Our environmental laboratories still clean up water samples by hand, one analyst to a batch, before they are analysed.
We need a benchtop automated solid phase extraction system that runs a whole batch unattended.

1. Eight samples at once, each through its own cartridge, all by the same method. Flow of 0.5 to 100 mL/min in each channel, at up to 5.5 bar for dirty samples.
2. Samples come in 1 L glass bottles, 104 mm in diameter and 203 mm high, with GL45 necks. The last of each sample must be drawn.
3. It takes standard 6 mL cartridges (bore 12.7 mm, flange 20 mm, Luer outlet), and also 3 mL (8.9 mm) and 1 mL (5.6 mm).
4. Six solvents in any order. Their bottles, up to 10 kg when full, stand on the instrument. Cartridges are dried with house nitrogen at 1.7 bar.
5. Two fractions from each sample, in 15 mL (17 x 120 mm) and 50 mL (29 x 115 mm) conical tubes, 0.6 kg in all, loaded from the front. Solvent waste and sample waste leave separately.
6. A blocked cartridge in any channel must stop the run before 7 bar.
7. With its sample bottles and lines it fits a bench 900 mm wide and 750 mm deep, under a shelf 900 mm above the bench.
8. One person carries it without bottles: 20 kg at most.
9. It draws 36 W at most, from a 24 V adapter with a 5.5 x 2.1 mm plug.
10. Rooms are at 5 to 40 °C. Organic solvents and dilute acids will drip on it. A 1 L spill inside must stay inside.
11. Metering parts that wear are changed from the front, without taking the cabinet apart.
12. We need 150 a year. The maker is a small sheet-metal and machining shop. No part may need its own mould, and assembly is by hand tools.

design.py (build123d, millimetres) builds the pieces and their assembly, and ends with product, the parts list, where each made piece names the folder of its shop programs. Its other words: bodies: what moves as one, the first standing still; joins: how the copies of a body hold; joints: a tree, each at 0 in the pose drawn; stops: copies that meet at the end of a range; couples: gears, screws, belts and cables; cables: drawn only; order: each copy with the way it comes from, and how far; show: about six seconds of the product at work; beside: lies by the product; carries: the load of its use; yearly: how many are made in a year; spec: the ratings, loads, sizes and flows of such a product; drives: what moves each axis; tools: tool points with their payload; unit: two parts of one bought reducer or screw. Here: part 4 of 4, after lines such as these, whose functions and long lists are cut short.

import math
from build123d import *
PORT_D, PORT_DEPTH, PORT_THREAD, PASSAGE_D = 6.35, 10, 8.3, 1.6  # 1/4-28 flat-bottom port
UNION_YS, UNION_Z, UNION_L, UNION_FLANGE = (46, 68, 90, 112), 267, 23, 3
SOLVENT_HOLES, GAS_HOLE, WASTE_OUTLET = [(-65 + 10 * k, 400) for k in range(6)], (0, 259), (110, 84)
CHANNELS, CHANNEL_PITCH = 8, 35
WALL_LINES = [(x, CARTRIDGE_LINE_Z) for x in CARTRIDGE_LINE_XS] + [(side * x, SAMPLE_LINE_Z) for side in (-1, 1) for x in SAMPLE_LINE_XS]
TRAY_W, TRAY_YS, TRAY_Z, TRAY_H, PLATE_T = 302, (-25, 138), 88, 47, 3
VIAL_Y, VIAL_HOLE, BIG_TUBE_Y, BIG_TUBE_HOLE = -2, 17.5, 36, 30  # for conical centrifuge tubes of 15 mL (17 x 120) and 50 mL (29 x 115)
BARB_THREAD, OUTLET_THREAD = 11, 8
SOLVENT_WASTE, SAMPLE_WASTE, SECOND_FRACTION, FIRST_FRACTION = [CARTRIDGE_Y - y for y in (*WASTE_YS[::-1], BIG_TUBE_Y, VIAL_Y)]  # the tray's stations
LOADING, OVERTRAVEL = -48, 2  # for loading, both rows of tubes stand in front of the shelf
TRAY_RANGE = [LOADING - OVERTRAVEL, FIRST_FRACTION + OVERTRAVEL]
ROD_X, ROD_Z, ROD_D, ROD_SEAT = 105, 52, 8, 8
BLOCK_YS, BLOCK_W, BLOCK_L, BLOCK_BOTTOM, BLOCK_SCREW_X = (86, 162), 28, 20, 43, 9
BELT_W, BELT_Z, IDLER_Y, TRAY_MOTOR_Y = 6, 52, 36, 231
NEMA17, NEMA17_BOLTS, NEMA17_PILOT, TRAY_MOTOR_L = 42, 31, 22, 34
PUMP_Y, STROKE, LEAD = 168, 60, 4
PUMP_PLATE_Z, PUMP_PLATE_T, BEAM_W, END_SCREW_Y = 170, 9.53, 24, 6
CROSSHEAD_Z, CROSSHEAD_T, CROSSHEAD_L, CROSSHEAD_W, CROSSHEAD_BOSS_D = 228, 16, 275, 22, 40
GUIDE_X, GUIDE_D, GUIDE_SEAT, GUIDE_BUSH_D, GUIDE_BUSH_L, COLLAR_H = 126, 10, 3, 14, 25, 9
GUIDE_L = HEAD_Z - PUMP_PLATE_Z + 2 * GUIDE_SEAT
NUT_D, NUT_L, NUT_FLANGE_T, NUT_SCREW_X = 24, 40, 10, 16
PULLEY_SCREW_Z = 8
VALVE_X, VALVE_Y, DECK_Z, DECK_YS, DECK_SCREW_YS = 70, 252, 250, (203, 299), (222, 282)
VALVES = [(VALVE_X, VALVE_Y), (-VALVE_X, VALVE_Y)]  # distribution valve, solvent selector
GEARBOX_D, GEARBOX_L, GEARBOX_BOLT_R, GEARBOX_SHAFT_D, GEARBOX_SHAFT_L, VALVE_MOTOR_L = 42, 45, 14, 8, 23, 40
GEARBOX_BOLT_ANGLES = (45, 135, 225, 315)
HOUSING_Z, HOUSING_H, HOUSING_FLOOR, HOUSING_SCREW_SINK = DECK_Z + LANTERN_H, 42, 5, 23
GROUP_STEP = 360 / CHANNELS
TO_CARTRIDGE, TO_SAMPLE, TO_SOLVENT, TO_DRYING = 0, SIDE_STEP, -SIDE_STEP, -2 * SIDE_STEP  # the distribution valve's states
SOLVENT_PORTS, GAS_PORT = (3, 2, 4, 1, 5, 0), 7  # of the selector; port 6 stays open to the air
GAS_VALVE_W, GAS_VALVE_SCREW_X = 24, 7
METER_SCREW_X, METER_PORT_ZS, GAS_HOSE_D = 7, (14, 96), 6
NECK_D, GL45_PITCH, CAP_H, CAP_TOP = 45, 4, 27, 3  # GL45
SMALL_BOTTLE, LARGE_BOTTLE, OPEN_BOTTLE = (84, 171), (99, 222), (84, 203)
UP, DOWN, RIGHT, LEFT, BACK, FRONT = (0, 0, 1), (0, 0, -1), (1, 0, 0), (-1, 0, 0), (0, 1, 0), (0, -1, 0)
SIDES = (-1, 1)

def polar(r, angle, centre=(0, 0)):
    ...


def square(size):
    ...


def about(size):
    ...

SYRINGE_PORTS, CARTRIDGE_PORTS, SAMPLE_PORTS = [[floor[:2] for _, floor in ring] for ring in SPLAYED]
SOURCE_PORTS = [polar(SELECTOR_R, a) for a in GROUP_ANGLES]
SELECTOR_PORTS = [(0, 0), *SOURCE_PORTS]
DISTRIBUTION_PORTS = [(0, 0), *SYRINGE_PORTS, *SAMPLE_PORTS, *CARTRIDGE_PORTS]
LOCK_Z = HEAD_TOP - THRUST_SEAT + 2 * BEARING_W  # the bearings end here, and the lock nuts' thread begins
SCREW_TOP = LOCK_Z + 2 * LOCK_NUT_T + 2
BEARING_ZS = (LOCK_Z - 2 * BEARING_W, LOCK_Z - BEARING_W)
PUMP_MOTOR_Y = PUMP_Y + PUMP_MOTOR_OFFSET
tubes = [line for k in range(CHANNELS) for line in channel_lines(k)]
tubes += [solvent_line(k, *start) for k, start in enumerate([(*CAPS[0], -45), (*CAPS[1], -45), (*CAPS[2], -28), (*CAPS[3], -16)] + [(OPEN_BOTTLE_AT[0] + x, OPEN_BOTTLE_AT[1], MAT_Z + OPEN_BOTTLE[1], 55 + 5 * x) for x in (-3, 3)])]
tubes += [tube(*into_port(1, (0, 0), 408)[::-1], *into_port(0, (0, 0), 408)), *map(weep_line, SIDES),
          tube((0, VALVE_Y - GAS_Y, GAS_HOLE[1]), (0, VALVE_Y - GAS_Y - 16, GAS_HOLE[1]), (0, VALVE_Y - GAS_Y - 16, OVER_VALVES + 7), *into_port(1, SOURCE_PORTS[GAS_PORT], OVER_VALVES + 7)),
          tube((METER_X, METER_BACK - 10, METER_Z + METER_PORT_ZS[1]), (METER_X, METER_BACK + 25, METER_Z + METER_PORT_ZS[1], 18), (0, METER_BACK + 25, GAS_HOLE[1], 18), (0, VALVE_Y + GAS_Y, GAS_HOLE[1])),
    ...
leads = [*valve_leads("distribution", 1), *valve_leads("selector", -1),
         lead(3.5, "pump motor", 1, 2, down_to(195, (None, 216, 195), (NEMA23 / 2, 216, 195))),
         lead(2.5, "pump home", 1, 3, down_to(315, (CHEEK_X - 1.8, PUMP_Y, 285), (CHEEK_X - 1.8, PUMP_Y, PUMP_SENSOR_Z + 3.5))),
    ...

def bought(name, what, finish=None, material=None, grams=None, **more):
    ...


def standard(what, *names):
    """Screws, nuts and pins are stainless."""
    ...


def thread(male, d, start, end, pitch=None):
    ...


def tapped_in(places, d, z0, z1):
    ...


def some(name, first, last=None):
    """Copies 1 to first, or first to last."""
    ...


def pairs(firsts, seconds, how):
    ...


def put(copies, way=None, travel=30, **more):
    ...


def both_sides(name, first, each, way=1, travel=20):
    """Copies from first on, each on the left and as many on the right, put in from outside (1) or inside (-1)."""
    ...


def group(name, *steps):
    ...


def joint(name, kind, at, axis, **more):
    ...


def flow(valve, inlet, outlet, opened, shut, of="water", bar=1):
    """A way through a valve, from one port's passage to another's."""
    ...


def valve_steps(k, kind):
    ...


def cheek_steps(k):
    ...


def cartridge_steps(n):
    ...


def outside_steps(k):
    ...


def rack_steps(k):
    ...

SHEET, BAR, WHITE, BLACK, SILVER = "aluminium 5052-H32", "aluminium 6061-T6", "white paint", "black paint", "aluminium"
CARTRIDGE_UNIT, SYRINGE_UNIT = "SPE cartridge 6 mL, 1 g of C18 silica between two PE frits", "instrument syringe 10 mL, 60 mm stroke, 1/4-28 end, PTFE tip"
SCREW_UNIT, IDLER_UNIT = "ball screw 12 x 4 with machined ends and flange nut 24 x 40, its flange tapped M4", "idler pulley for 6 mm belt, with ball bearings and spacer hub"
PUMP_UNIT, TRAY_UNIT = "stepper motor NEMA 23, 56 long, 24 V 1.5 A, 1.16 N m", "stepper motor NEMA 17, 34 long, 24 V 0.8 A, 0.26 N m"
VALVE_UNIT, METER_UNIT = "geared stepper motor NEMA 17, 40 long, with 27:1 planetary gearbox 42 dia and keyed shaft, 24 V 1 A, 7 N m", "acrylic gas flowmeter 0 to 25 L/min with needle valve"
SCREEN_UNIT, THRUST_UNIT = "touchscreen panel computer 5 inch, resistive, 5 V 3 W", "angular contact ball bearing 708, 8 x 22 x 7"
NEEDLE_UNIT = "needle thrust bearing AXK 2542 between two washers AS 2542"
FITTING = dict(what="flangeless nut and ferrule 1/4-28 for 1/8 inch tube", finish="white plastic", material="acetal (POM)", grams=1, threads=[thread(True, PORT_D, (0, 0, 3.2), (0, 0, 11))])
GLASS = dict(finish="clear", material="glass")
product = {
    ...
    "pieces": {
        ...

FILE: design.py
        **standard("FOOT 20x10", "Foot"), **standard("SWITCH rocker", "Power switch"), **standard("JACK 5.5x2.1", "Power jack"), **standard("BEARING 608", "Foot bearing outer", "Foot bearing inner"),
        **bought("Thrust bearing outer", THRUST_UNIT, "steel", "bearing steel 100Cr6", 8), **bought("Thrust bearing inner", THRUST_UNIT, "steel", "bearing steel 100Cr6", 4),
        **bought("Screw plug", "ribbed hole plug 8 mm", "white plastic", "HDPE", 0.2), **bought("Grommet", "rubber grommet for a 16 mm hole", "black rubber", "rubber", 0.7),
        **bought("Wall grommet", "grommet for a 6 mm hole in 1.2 sheet", "grey rubber", "silicone", 0.2), **bought("Rear grommet", "grommet for a 6 mm hole in 1.5 sheet", "grey rubber", "silicone", 0.2),
        **bought("Waste outlet", "bulkhead union with two barbs for 8 mm hose, M10 x 0.75 body", "black plastic", "PP", 2, threads=[thread(True, 10, (0, 0, 0), (0, 0, -OUTLET_THREAD), 0.75)]),
        **bought("Hatch knob", "knob 10 x 10 with M3 bush", "white plastic", "PA6", 1, threads=tapped_in([(0, 0)], 3, 0, 7)),
        **bought("Touchscreen", SCREEN_UNIT, "black plastic", "ABS", 160), **bought("Screen glass", SCREEN_UNIT, "#c4e0ff plastic", "PET", 10),
        **bought("USB socket", "ribbed push-in USB-C panel socket with lead", "black plastic", "PA6", 3), **bought("Stylus", "touchscreen stylus", "black plastic", "ABS", 2),
        **bought("Flowmeter", METER_UNIT, "clear", "acrylic", 85, threads=tapped_in([(side * METER_SCREW_X, 0) for side in SIDES], 3, 0, 8)), **bought("Flowmeter knob", METER_UNIT, "black plastic", "ABS", 10),
        **bought("Union", "bulkhead union 1/4-28, M10 x 0.75 body", "white plastic", "PTFE", 2.5,
                 threads=[thread(True, 10, (0, 0, 0), (0, 0, UNION_L - UNION_FLANGE), 0.75), *tapped_in([(0, 0)], PORT_D, -UNION_FLANGE, PORT_THREAD - UNION_FLANGE), *tapped_in([(0, 0)], PORT_D, UNION_L - UNION_FLANGE, UNION_L - UNION_FLANGE - PORT_THREAD)]),
        **bought("Union fitting", **FITTING), **bought("Syringe fitting", **FITTING), **bought("Valve fitting", **FITTING | {"what": "headless flangeless nut and ferrule 1/4-28 for 1/8 inch tube"}), **bought("Gas fitting", **FITTING),
        **bought("Short fitting", **FITTING | {"what": "short flangeless nut and ferrule 1/4-28 for 1/8 inch tube"}),
        **bought("Pressure sensor", "miniature pressure sensor 0 to 10 bar, 5 V 3 mA, output 0.5 to 4.5 V, 1/4-28 with PTFE seal, with lead", "stainless steel", "stainless steel 316", 10, threads=FITTING["threads"]),
        **bought("Cartridge", CARTRIDGE_UNIT, "clear", "PP", 3), **bought("Frit", CARTRIDGE_UNIT, "white plastic", "HDPE", 0.1), **bought("Sorbent", CARTRIDGE_UNIT, "white plastic", "silica", 1),
        **bought("Tray rod", "ground stainless shaft 8 h6 x 252, hardened", "steel", "stainless steel 420", 98), **bought("Bumper", "rubber buffer ring 8 x 15 x 4", "black rubber", "rubber", 0.6),
        **bought("Tray bush", "polymer plain bush 8 x 10 x 20", "#d8c878 plastic", "acetal (POM)", 0.8),

        **bought("Tray motor", TRAY_UNIT, "black paint", "steel", 215, threads=tapped_in(square(NEMA17_BOLTS), 3, 0, -5)), **bought("Tray motor shaft", TRAY_UNIT, "steel", "steel", 7),
        **bought("Tray pulley", "timing pulley GT2, 20 teeth, bore 5", SILVER, BAR, 5, threads=[thread(False, 3, (8, 0, PULLEY_SCREW_Z), (2.5, 0, PULLEY_SCREW_Z))]),
        **bought("Idler", IDLER_UNIT, SILVER, BAR, 4), **bought("Idler hub", IDLER_UNIT, "steel", "steel", 2), **bought("Tray belt", "timing belt GT2, 430 x 6", "black rubber", "rubber", 4),
        **bought("Drain barb", "hose barb for 8 mm hose, M8 x 1 with thread sealant", "black plastic", "PP", 1, threads=[thread(True, 8, (0, 0, 0), (0, 0, -BARB_THREAD))]),
        **bought("Collection tube", "conical centrifuge tube 15 mL, 17 x 120", "clear", "PP", 5, prop=True), **bought("Home sensor", "slotted optical sensor 5 V, 5 mm gap, with lead", "black plastic", "PC", 3),
        **bought("Guide shaft", "ground stainless shaft 10 h6 x 228, hardened, both ends tapped M5", "steel", "stainless steel 420", 135, threads=tapped_in([(0, 0)], 5, 0, 15) + tapped_in([(0, 0)], 5, GUIDE_L, GUIDE_L - 15)),
        **bought("Guide bush", "sintered bronze bush 10 x 14 x 25", "bronze", "sintered bronze", 13),
        **bought("Stop collar", "one-piece clamp collar 10 x 24 x 9 with its M3 screw", "stainless steel", "stainless steel 303", 24),
        **bought("Cable clip", "self-adhesive wire saddle", "white plastic", "PA6", 1),
        **bought("Lead screw", SCREW_UNIT, "steel", "bearing steel 100Cr6", 175, threads=[thread(True, 8, (0, 0, LOCK_Z), (0, 0, SCREW_TOP))]),
        **bought("Lead nut", SCREW_UNIT, "steel", "bearing steel 100Cr6", 150, threads=tapped_in([(side * NUT_SCREW_X, 0) for side in SIDES], 4, 0, -NUT_FLANGE_T)),
        **bought("Pump motor", PUMP_UNIT, "black paint", "steel", 690), **bought("Pump motor shaft", PUMP_UNIT, "steel", "steel", 11),
        **bought("Motor pulley", "timing pulley GT3, 3 mm pitch, 20 teeth, bore 6.35", SILVER, BAR, 9, threads=[thread(False, 3, (9, 0, PULLEY_SCREW_Z), (3.2, 0, PULLEY_SCREW_Z))]),
        **bought("Screw pulley", "timing pulley GT3, 3 mm pitch, 40 teeth, bore 8", SILVER, BAR, 30, threads=[thread(False, 3, (10, 0, PULLEY_SCREW_Z), (4, 0, PULLEY_SCREW_Z))]),
        **bought("Pump belt", "timing belt GT3, 3 mm pitch, 204 x 6", "black rubber", "rubber", 3),
        **bought("Syringe barrel", SYRINGE_UNIT, "clear", "glass", 24, threads=[thread(True, PORT_D, (0, 0, -0.5), (0, 0, 6.8))]), **bought("Plunger", SYRINGE_UNIT, "stainless steel", "stainless steel 316", 20),
        **bought("Valve motor", VALVE_UNIT, "black paint", "steel", 560, threads=tapped_in([polar(GEARBOX_BOLT_R, a) for a in GEARBOX_BOLT_ANGLES], 3, 0, -7)), **bought("Valve motor shaft", VALVE_UNIT, "steel", "steel", 17),
        **bought("Disc spring", "disc spring DIN 2093 C 50, 50 x 25.4 x 1.25, 2.85 free, 1550 N at 1.65", "stainless steel", "stainless spring steel 301", 14),
        **bought("Needle race", NEEDLE_UNIT, "steel", "bearing steel 100Cr6", 7), **bought("Needle cage", NEEDLE_UNIT, "steel", "bearing steel 100Cr6", 14),
        **bought("Gas valve", "solenoid valve 2/2, normally closed, 24 V 2 W, 1/4-28 ports", "black plastic", "PPS-GF40", 60,
                 threads=tapped_in([(side * GAS_VALVE_SCREW_X, 0) for side in SIDES], 3, 0, 7) + [thread(False, PORT_D, *[(0, way * y, GAS_HOLE[1] - DECK_Z) for y in (GAS_VALVE_W / 2, GAS_VALVE_W / 2 - PORT_THREAD)]) for way in SIDES]),
        **bought("Sample bottle", "round glass bottle 1 L, GL45", grams=480, prop=True, **GLASS), **bought("Open bottle", "narrow-neck glass bottle 750 mL", grams=340, **GLASS),
        **bought("Small bottle", "reagent bottle 500 mL, GL45", grams=300, threads=[thread(True, NECK_D, (0, 0, SMALL_BOTTLE[1] - 2), (0, 0, SMALL_BOTTLE[1] - 19), GL45_PITCH)], **GLASS),
        **bought("Large bottle", "reagent bottle 1 L, GL45", grams=520, threads=[thread(True, NECK_D, (0, 0, LARGE_BOTTLE[1] - 2), (0, 0, LARGE_BOTTLE[1] - 19), GL45_PITCH)], **GLASS),
        **bought("Bottle cap", "vented screw cap GL45 with one port", "#1236b4 plastic", "PP", 16, threads=[thread(False, NECK_D, (0, 0, 0), (0, 0, CAP_TOP - CAP_H), GL45_PITCH)]),
        **bought("Cap gland", "push-in tube gland for 1/8 inch tube", "white plastic", "PTFE", 2.5), **bought("Line filter", "in-line filter on the sample tube", "white plastic", "PP", 2),
    },
    "bodies": {
        "frame": ["Base-1", "Idler hub-1"],
        "tray": ["Tray-1", "Rack plate-1", "Carriage-1", "Belt block-1", "Belt jaw-1", *some("Belt screw", 2), *some("Bush block", 2), *some("Tray bush", 2), *some("Floating block", 2), *some("Block screw", 8),
                 *some("Tray standoff", 4), *some("Tray front screw", 2), *some("Tray rear screw", 2), *some("Rack pin", 4), *some("Drain barb", 2), *some("Collection tube", CHANNELS)],
        "tray pulley": ["Tray motor shaft-1", "Tray pulley-1", "Tray pulley screw-1"],
        "idler": ["Idler-1"],
        "syringes": ["Crosshead-1", "Lead nut-1", *some("Lead nut screw", 2), *some("Guide bush", 2), *some("Plunger", CHANNELS), *some("Plunger screw", CHANNELS)],
        "lead screw": ["Lead screw-1", *some("Lock nut", 2), "Foot bearing inner-1", *some("Thrust bearing inner", 2), "Screw pulley-1", "Pump pulley screw-2"],
        "pump pulley": ["Pump motor shaft-1", "Motor pulley-1", "Pump pulley screw-1"],
        "distribution": ["Distribution rotor-1", "Thrust ring-1", "Needle cage-1", "Valve coupling-1", "Coupling screw-1", "Valve motor shaft-1"],
        "selector": ["Selector rotor-1", "Thrust ring-2", "Needle cage-2", "Valve coupling-2", "Coupling screw-2", "Valve motor shaft-2"],
    },
    # The set screws of pulleys, couplings and plungers, and the screws of motors and lead nut, go in with threadlocker, which is not listed
    "joins": [
        *pairs(some("Foot", 4), ["Drip pan-1"], "glue"), *pairs(some("Screw plug", 4), ["Roof-1"], "press"), ["Roof sheet-1", "Roof-1", "rests"], ["Roof mat-1", "Roof sheet-1", "rests"],
        *pairs(some("Roof sleeve", 4), ["Roof-1"], "press"), *pairs(some("Bar sleeve", 2), ["Shelf-1"], "press"),
        *pairs(some("Flange nut", 6) + some("Hatch nut", 4), ["Splash wall-1"], "press"), *pairs(some("Flange nut", 7, 10), ["Ceiling-1"], "press"), *pairs(some("Flange nut", 11, 14) + some("Lantern nut", 4), ["Valve deck-1"], "press"),
        *pairs(some("Board standoff", 6) + some("Light standoff", 3), ["Ceiling-1"], "press"), *pairs(some("Flowmeter nut", 2), ["Rear panel-1"], "press"),
        *pairs(some("Bar nut", 2), ["Shelf bar-1"], "press"), *pairs(some("Sensor nut", 2), ["Cheek-2"], "press"), ["Idler nut-1", "Idler bracket-1", "press"],
        *pairs(some("Grommet", 5), ["Splash wall-1"] * 4 + ["Ceiling-1"], "snap"), ["Power switch-1", "Rear panel-1", "snap"], ["USB socket-1", "Bezel-1", "press"], ["Stylus-1", "Bezel-1", "rests"],
        *pairs(some("Wall grommet", len(WALL_LINES)), ["Splash wall-1"], "snap"), *pairs(some("Rear grommet", 7), ["Rear panel-1"], "snap"), ["Screen glass-1", "Touchscreen-1", "glue"],
        *pairs(some("Cartridge", CHANNELS), some("Nozzle", CHANNELS), "press"), *pairs(some("Cartridge adapter", CHANNELS), some("Cartridge", CHANNELS), "press"),
        *pairs(some("Cartridge clip", CHANNELS), some("Cartridge adapter", CHANNELS), "clamp"), *pairs(some("Valve dowel", 4), some("Valve lantern", 2) + some("Valve housing", 2), "press"),
        *pairs(some("Tray bush", 2), some("Bush block", 2), "press"), *pairs(some("Bumper", 4), some("Tray rod", 2) * 2, "press"), *pairs(some("Rack pin", 4), ["Tray-1"], "press"),
        *pairs(some("Tray standoff", 4), ["Carriage-1"], "press"), ["Rack plate-1", "Tray-1", "rests"], *pairs(some("Collection tube", CHANNELS), ["Carriage-1"], "rests"),
        *pairs(some("Guide bush", 2), ["Crosshead-1"], "press"), ["Foot bearing inner-1", "Lead screw-1", "press"],
        *pairs(some("Stop collar", 4), some("Guide shaft", 2) * 2, "clamp"), *pairs(some("Cable clip", 2), ["Valve deck-1"], "glue"),
        *pairs(some("Sample bottle", 4), ["Side rack-1"], "rests"), *pairs(some("Sample bottle", 5, 8), ["Side rack-2"], "rests"),
        *pairs(some("Small bottle", 2) + some("Large bottle", 2) + ["Open bottle-1"], ["Roof mat-1"], "rests"), *pairs(some("Cap gland", 4), some("Bottle cap", 4), "press"),
    ],
    "joints": [
        joint("tray", "slide", (ROD_X, BLOCK_YS[0], ROD_Z), BACK, range=TRAY_RANGE),
        joint("tray pulley", "hinge", (0, TRAY_MOTOR_Y, BELT_Z), RIGHT),
        joint("idler", "hinge", (0, IDLER_Y, BELT_Z), RIGHT),
        joint("syringes", "slide", (GUIDE_X, PUMP_Y, CROSSHEAD_Z), UP, range=list(about(STROKE))),
        joint("lead screw", "hinge", (0, PUMP_Y, BEARING_ZS[1]), UP),
        joint("pump pulley", "hinge", (0, PUMP_MOTOR_Y, PUMP_PLATE_Z), UP),
        joint("distribution", "hinge", (*VALVES[0], HOUSING_Z), UP),
        joint("selector", "hinge", (*VALVES[1], HOUSING_Z), UP),
    ],
    "stops": [
        {"joint": "tray", "at": TRAY_RANGE[0], "between": ["Bush block-1", "Bumper-2"]}, {"joint": "tray", "at": TRAY_RANGE[1], "between": ["Bush block-2", "Bumper-4"]},
        {"joint": "syringes", "at": -STROKE / 2, "between": ["Crosshead-1", "Stop collar-1"]}, {"joint": "syringes", "at": STROKE / 2, "between": ["Guide bush-1", "Stop collar-3"]},
    ],
    "couples": [
        {"follows": "tray pulley", "drive": "tray", "ratio": -360 / 40, "between": ["Tray pulley-1", "Belt jaw-1"], "belt": "Tray belt-1"},
        {"follows": "idler", "drive": "tray pulley", "between": ["Idler-1", "Tray pulley-1"], "belt": "Tray belt-1"},
        {"follows": "lead screw", "drive": "syringes", "ratio": -360 / LEAD, "between": ["Lead screw-1", "Lead nut-1"], "unit": True},
        {"follows": "pump pulley", "drive": "lead screw", "between": ["Motor pulley-1", "Screw pulley-1"], "belt": "Pump belt-1"},
    ],
    "drives": [
        {"joint": "tray", "by": ["Tray motor-1", "Tray motor shaft-1"], "rated": 25, "peak": 40, "speed": 50},  # 0.26 N m on a pitch radius of 6.4
        {"joint": "syringes", "by": ["Pump motor-1", "Pump motor shaft-1"], "rated": 1000, "peak": 1100, "speed": 10},  # 2:1, 4 mm lead at 90%, with the motor's current set for 1000 N; 5.5 bar takes 860 N; above 5 mm/s full current would give 1230 N
        {"joint": "distribution", "by": ["Valve motor-1", "Valve motor shaft-1"], "rated": 7, "peak": 8, "speed": 60},  # 0.32 N m running, 27:1 at 81%; 1550 N at a radius of 16.5 takes 3.9 N m at a friction of 0.15, and 5.2 at 0.2
        {"joint": "selector", "by": ["Valve motor-2", "Valve motor shaft-2"], "rated": 7, "peak": 8, "speed": 60},  # at a radius of 14: 3.3 and 4.4 N m
    ],
    "tools": [{"on": "Tray-1", "at": [0, VIAL_Y, TRAY_Z + TRAY_H], "payload_kg": 0.6}],
    # Rails: 24 V, 2.5 A from the outside adapter, through the jack, the rocker switch (which cuts all drives) and the controller's 2 A fuse; 5 V, 1 A from the controller's converter.
    # Pump motor (1.5 A), valve motors (1 A each) and tray motor (0.8 A): a DRV8825 driver and a four-core lead each; all four together, with the rest, draw 1.5 A.
    # Four home sensors: 5 V, an input and a three-core lead each. Gas valve (24 V, 85 mA) and light bar (24 V, 55 mA): a MOSFET and a two-core lead each.
    # Eight pressure sensors, one on each syringe: 5 V, an input of the multiplexer and a three-core lead each; at 6 bar in any channel the pump stops.
    # Tubes are PTFE, 3.2 by 1.6; solvent, which all syringes draw through one of them, is drawn at a quarter of full speed.
    # Touchscreen: 5 V and a serial line in a four-core lead; the USB socket is wired to it. No axis has a brake or an encoder.
    "cables": tubes + leads,
    "order": [
        put("Drip pan-1"), put(some("Foot", 4), DOWN), put("Base-1", UP), put(some("Post", 4), UP), put(some("Pan seal", 4), DOWN), put(some("Base screw", 4), DOWN, 40),
        group("tray motor", put("Motor bracket-1"), put(["Tray motor-1", "Tray motor shaft-1"], RIGHT), put(some("Tray motor screw", 4), LEFT), put("Tray pulley-1", LEFT), put("Tray pulley screw-1", BACK, 10)),
        group("idler bracket", put("Idler bracket-1"), put("Idler nut-1", RIGHT)), put("@tray motor", UP, 50), put("@idler bracket", UP),
        put(some("Bracket screw", 4), UP), put(["Idler-1", "Idler hub-1"], LEFT), put("Idler screw-1", LEFT), put("Tray belt-1", in_place="wound"),
        put("Home sensor-1", UP), put(some("Sensor screw", 2), UP),
        *[group(f"block {n}", put(f"Bush block-{n}"), put(f"Tray bush-{n}", BACK)) for n in (1, 2)],
        group("tray slide", put("Rod bar-1"), put(some("Tray rod", 2), BACK), put(some("Bumper", 2), BACK, 230), *[put(hanger, BACK, 200) for n in (1, 2) for hanger in (f"Floating block-{n}", f"@block {n}")], put(some("Bumper", 3, 4), BACK), put("Rod bar-2", BACK)),
        put("@tray slide", UP, 60), put(some("Rod bar screw", 4), UP, 40), *cheek_steps(0), *cheek_steps(1), put("Belt jaw-1", LEFT), put("Belt block-1", UP),
        group("carriage", put("Carriage-1"), put(some("Tray standoff", 4), DOWN)), put("@carriage", UP, 60), put(some("Block screw", 8) + some("Belt screw", 2), UP),
        group("tray", put("Tray-1"), put(some("Rack pin", 4), UP), put("Drain barb-1", FRONT), put("Drain barb-2", BACK)),
        put("@tray", UP, 20), put(some("Tray front screw", 2) + some("Tray rear screw", 2), UP, 60), put("Rack plate-1", UP), put(some("Collection tube", CHANNELS), UP, 100),
        group("crosshead", put("Crosshead-1"), put(some("Guide bush", 2), UP)),
        group("lead screw", put(["Lead screw-1", "Lead nut-1"]), put(["Foot bearing outer-1", "Foot bearing inner-1"], DOWN, 35)),  # the nut stays on its screw, or it loses its balls
        group("pump head", put("Head plate-1"), put(some("Head block", 2), DOWN), put(some("Head block screw", 4), UP), *[put([f"Syringe barrel-{n}", f"Plunger-{n}"], DOWN) for n in range(1, CHANNELS + 1)],
              put(some("Syringe fitting", CHANNELS), BACK), put(some("Pressure sensor", CHANNELS), FRONT)),
        group("pump", put("Pump plate-1"), put(["Pump motor-1", "Pump motor shaft-1"], UP), put(some("Pump motor screw", 4), UP, 60),
              put(some("Guide shaft", 2), UP), put(some("Guide foot screw", 2), DOWN), put(some("Stop collar", 2), UP, 230), put("@lead screw", UP, 40), put("@crosshead", UP, 220), put(some("Lead nut screw", 2), UP),
              put(some("Stop collar", 3, 4), UP, 140), put("@pump head", UP, 40), put(some("Guide head screw", 2), UP), put(some("Plunger screw", CHANNELS), FRONT, 12),
              *[put([f"Thrust bearing outer-{n}", f"Thrust bearing inner-{n}"], UP) for n in (1, 2)], put("Lock nut-1", UP), put("Lock nut-2", UP), put("Bearing cap-1", UP), put(some("Cap screw", 3), UP),
              put(["Screw pulley-1", "Motor pulley-1"], DOWN), put(some("Pump pulley screw", 2), RIGHT, 12), put("Pump belt-1", in_place="wound")),
        put("@pump", BACK, 200), *both_sides("Pump lock washer", 1, 4), *both_sides("Pump screw", 1, 4),
        group("valves", put("Valve deck-1"), *both_sides("Flange nut", 11, 2, -1, 10), put(some("Lantern nut", 4), DOWN), put(some("Cable clip", 2), FRONT), put("Gas valve-1", UP), put(some("Gas valve screw", 2), DOWN),
              put("Gas fitting-1", FRONT), put("Gas fitting-2", BACK), *valve_steps(0, "Distribution"), *valve_steps(1, "Selector"), put(some("Valve fitting", len(DISTRIBUTION_PORTS + SELECTOR_PORTS)), UP)),
        put("@valves", UP, 270), *both_sides("Flange screw", 11, 2),
        group("splash wall", put("Splash wall-1"), *both_sides("Flange nut", 1, 3, -1, 10), put(some("Hatch nut", 4), BACK), put(some("Grommet", 4) + some("Wall grommet", len(WALL_LINES)), FRONT, 10)),
        put("@splash wall", UP, 300), *both_sides("Flange screw", 1, 3),
        group("ceiling", put("Ceiling-1"), *both_sides("Flange nut", 7, 2, -1, 10), put(some("Board standoff", 6), DOWN), put(some("Light standoff", 3), UP), put("Grommet-5", UP, 10),
              put("Controller-1", UP), put(some("Board screw", 6), UP), put("Light bar-1", DOWN), put(some("Board screw", 7, 9), DOWN)),
        put("@ceiling", FRONT, 150), *both_sides("Flange screw", 7, 2),
        group("shelf", put("Shelf bar-1"), put(some("Bar nut", 2), DOWN), put("Shelf-1", UP), put(some("Bar sleeve", 2), UP), put(some("Bar screw", 2), UP), put(some("Nozzle", CHANNELS), DOWN)), put("@shelf", FRONT, 130), *both_sides("Shelf screw", 1, 2),
        group("hatch", put("Hatch-1"), put(some("Hatch knob", 2), FRONT), put(some("Knob screw", 2), BACK)), put("@hatch", path=[[0, -5, 0], [0, 0, 5], [0, -140, 0]]), put(some("Hatch lock washer", 4), FRONT), put(some("Hatch screw", 4), FRONT),
        *both_sides("Short fitting", 1, 4, -1, 12), *both_sides("Union fitting", 1, 4),
        *[step for n in range(1, CHANNELS + 1) for step in cartridge_steps(n)],
        *outside_steps(0), *outside_steps(1), put("Roof-1", UP), put(some("Roof sleeve", 4), UP), put(some("Roof screw", 4), UP), put(some("Screw plug", 4), UP), put("Roof sheet-1", UP), put("Roof mat-1", UP),
        group("front", put("Bezel-1"), put("USB socket-1", UP), put(["Touchscreen-1", "Screen glass-1"], BACK), put("Screen gasket-1", BACK), put("Front frame-1", path=[[0, 40, 0]]), put(some("Bezel lock washer", 4), BACK), put(some("Bezel screw", 4), BACK)), put("@front", FRONT, 60),
        group("flowmeter", put("Flowmeter bracket-1"), put(["Flowmeter-1", "Flowmeter knob-1"], UP), put(some("Flowmeter foot screw", 2), DOWN)),
        group("rear", put("Rear panel-1"), put(some("Flowmeter nut", 2), FRONT), put(["Power switch-1", "Power jack-1", "Waste outlet-1", *some("Rear grommet", 7)], BACK), put(["Jack nut-1", "Outlet nut-1"], FRONT), put("@flowmeter", BACK), put(some("Flowmeter screw", 2), BACK)),
        put("@rear", BACK, 40), *both_sides("Panel screw", 1, 6), *both_sides("Handle spacer", 1, 2), *both_sides("Handle", 1, 1), *both_sides("Handle screw", 1, 2, travel=60), put("Stylus-1", UP, 80),
        *rack_steps(0), *rack_steps(1),
        put(some("Small bottle", 2) + some("Large bottle", 2) + ["Open bottle-1"], UP), put(some("Bottle cap", 4), UP), put(some("Cap gland", 4), UP),
    ],
    # Solvent conditions the cartridges and goes to its waste; sample follows; nitrogen dries them; then the tubes come under the outlets for the fraction, and out to be unloaded.
    "show": [
        {"move": {"syringes": STROKE / 2}, "seconds": 0.4}, {"light": True, "seconds": 0.1}, {"move": {"selector": GROUP_STEP, "distribution": TO_SOLVENT, "tray": SOLVENT_WASTE}, "seconds": 0.5},
        {"move": {"syringes": -STROKE / 2}, "seconds": 0.6}, {"move": {"distribution": TO_CARTRIDGE}, "seconds": 0.2}, {"move": {"syringes": STROKE / 2}, "seconds": 0.6},
        {"move": {"distribution": TO_SAMPLE, "tray": SAMPLE_WASTE}, "seconds": 0.4}, {"move": {"syringes": -STROKE / 2}, "seconds": 0.6}, {"move": {"distribution": TO_CARTRIDGE}, "seconds": 0.2},
        {"move": {"syringes": STROKE / 2}, "seconds": 0.6}, {"move": {"selector": GAS_PORT * GROUP_STEP}, "seconds": 0.4}, {"move": {"distribution": TO_DRYING}, "seconds": 0.3},
        {"move": {"distribution": TO_CARTRIDGE}, "seconds": 0.2}, {"move": {"tray": FIRST_FRACTION, "selector": 4 * GROUP_STEP}, "seconds": 0.8}, {"move": {"distribution": TO_SOLVENT}, "seconds": 0.2},
        {"move": {"syringes": 0}, "seconds": 0.3}, {"move": {"distribution": TO_CARTRIDGE}, "seconds": 0.2}, {"move": {"syringes": STROKE / 2}, "seconds": 0.4},
        {"move": {"tray": SECOND_FRACTION}, "seconds": 0.3}, {"move": {"tray": LOADING}, "seconds": 0.5}, {"move": {"tray": SAMPLE_WASTE}, "seconds": 0.3},
    ],
    "beside": [*some("Side rack", 2)],
    "carries": [{"on": ["Roof mat-1"], "newtons": 100}, {"on": ["Side rack-1"], "newtons": 65}],
    "spec": {"grams": 16400, "volts": 24, "watts": 36, "flows": [
        flow(1, SOURCE_PORTS[0], (0, 0), {"selector": 0}, {"selector": GROUP_STEP}),
        flow(0, (0, 0), SYRINGE_PORTS[0], {"distribution": TO_SOLVENT}, {"distribution": TO_CARTRIDGE}),
        flow(0, SAMPLE_PORTS[0], SYRINGE_PORTS[0], {"distribution": TO_SAMPLE}, {"distribution": TO_CARTRIDGE}),
        flow(0, SYRINGE_PORTS[0], CARTRIDGE_PORTS[0], {"distribution": TO_CARTRIDGE}, {"distribution": TO_SAMPLE}, bar=5.5),
        flow(0, (0, 0), CARTRIDGE_PORTS[0], {"distribution": TO_DRYING}, {"distribution": TO_CARTRIDGE}, "nitrogen", 1.7)]},
}
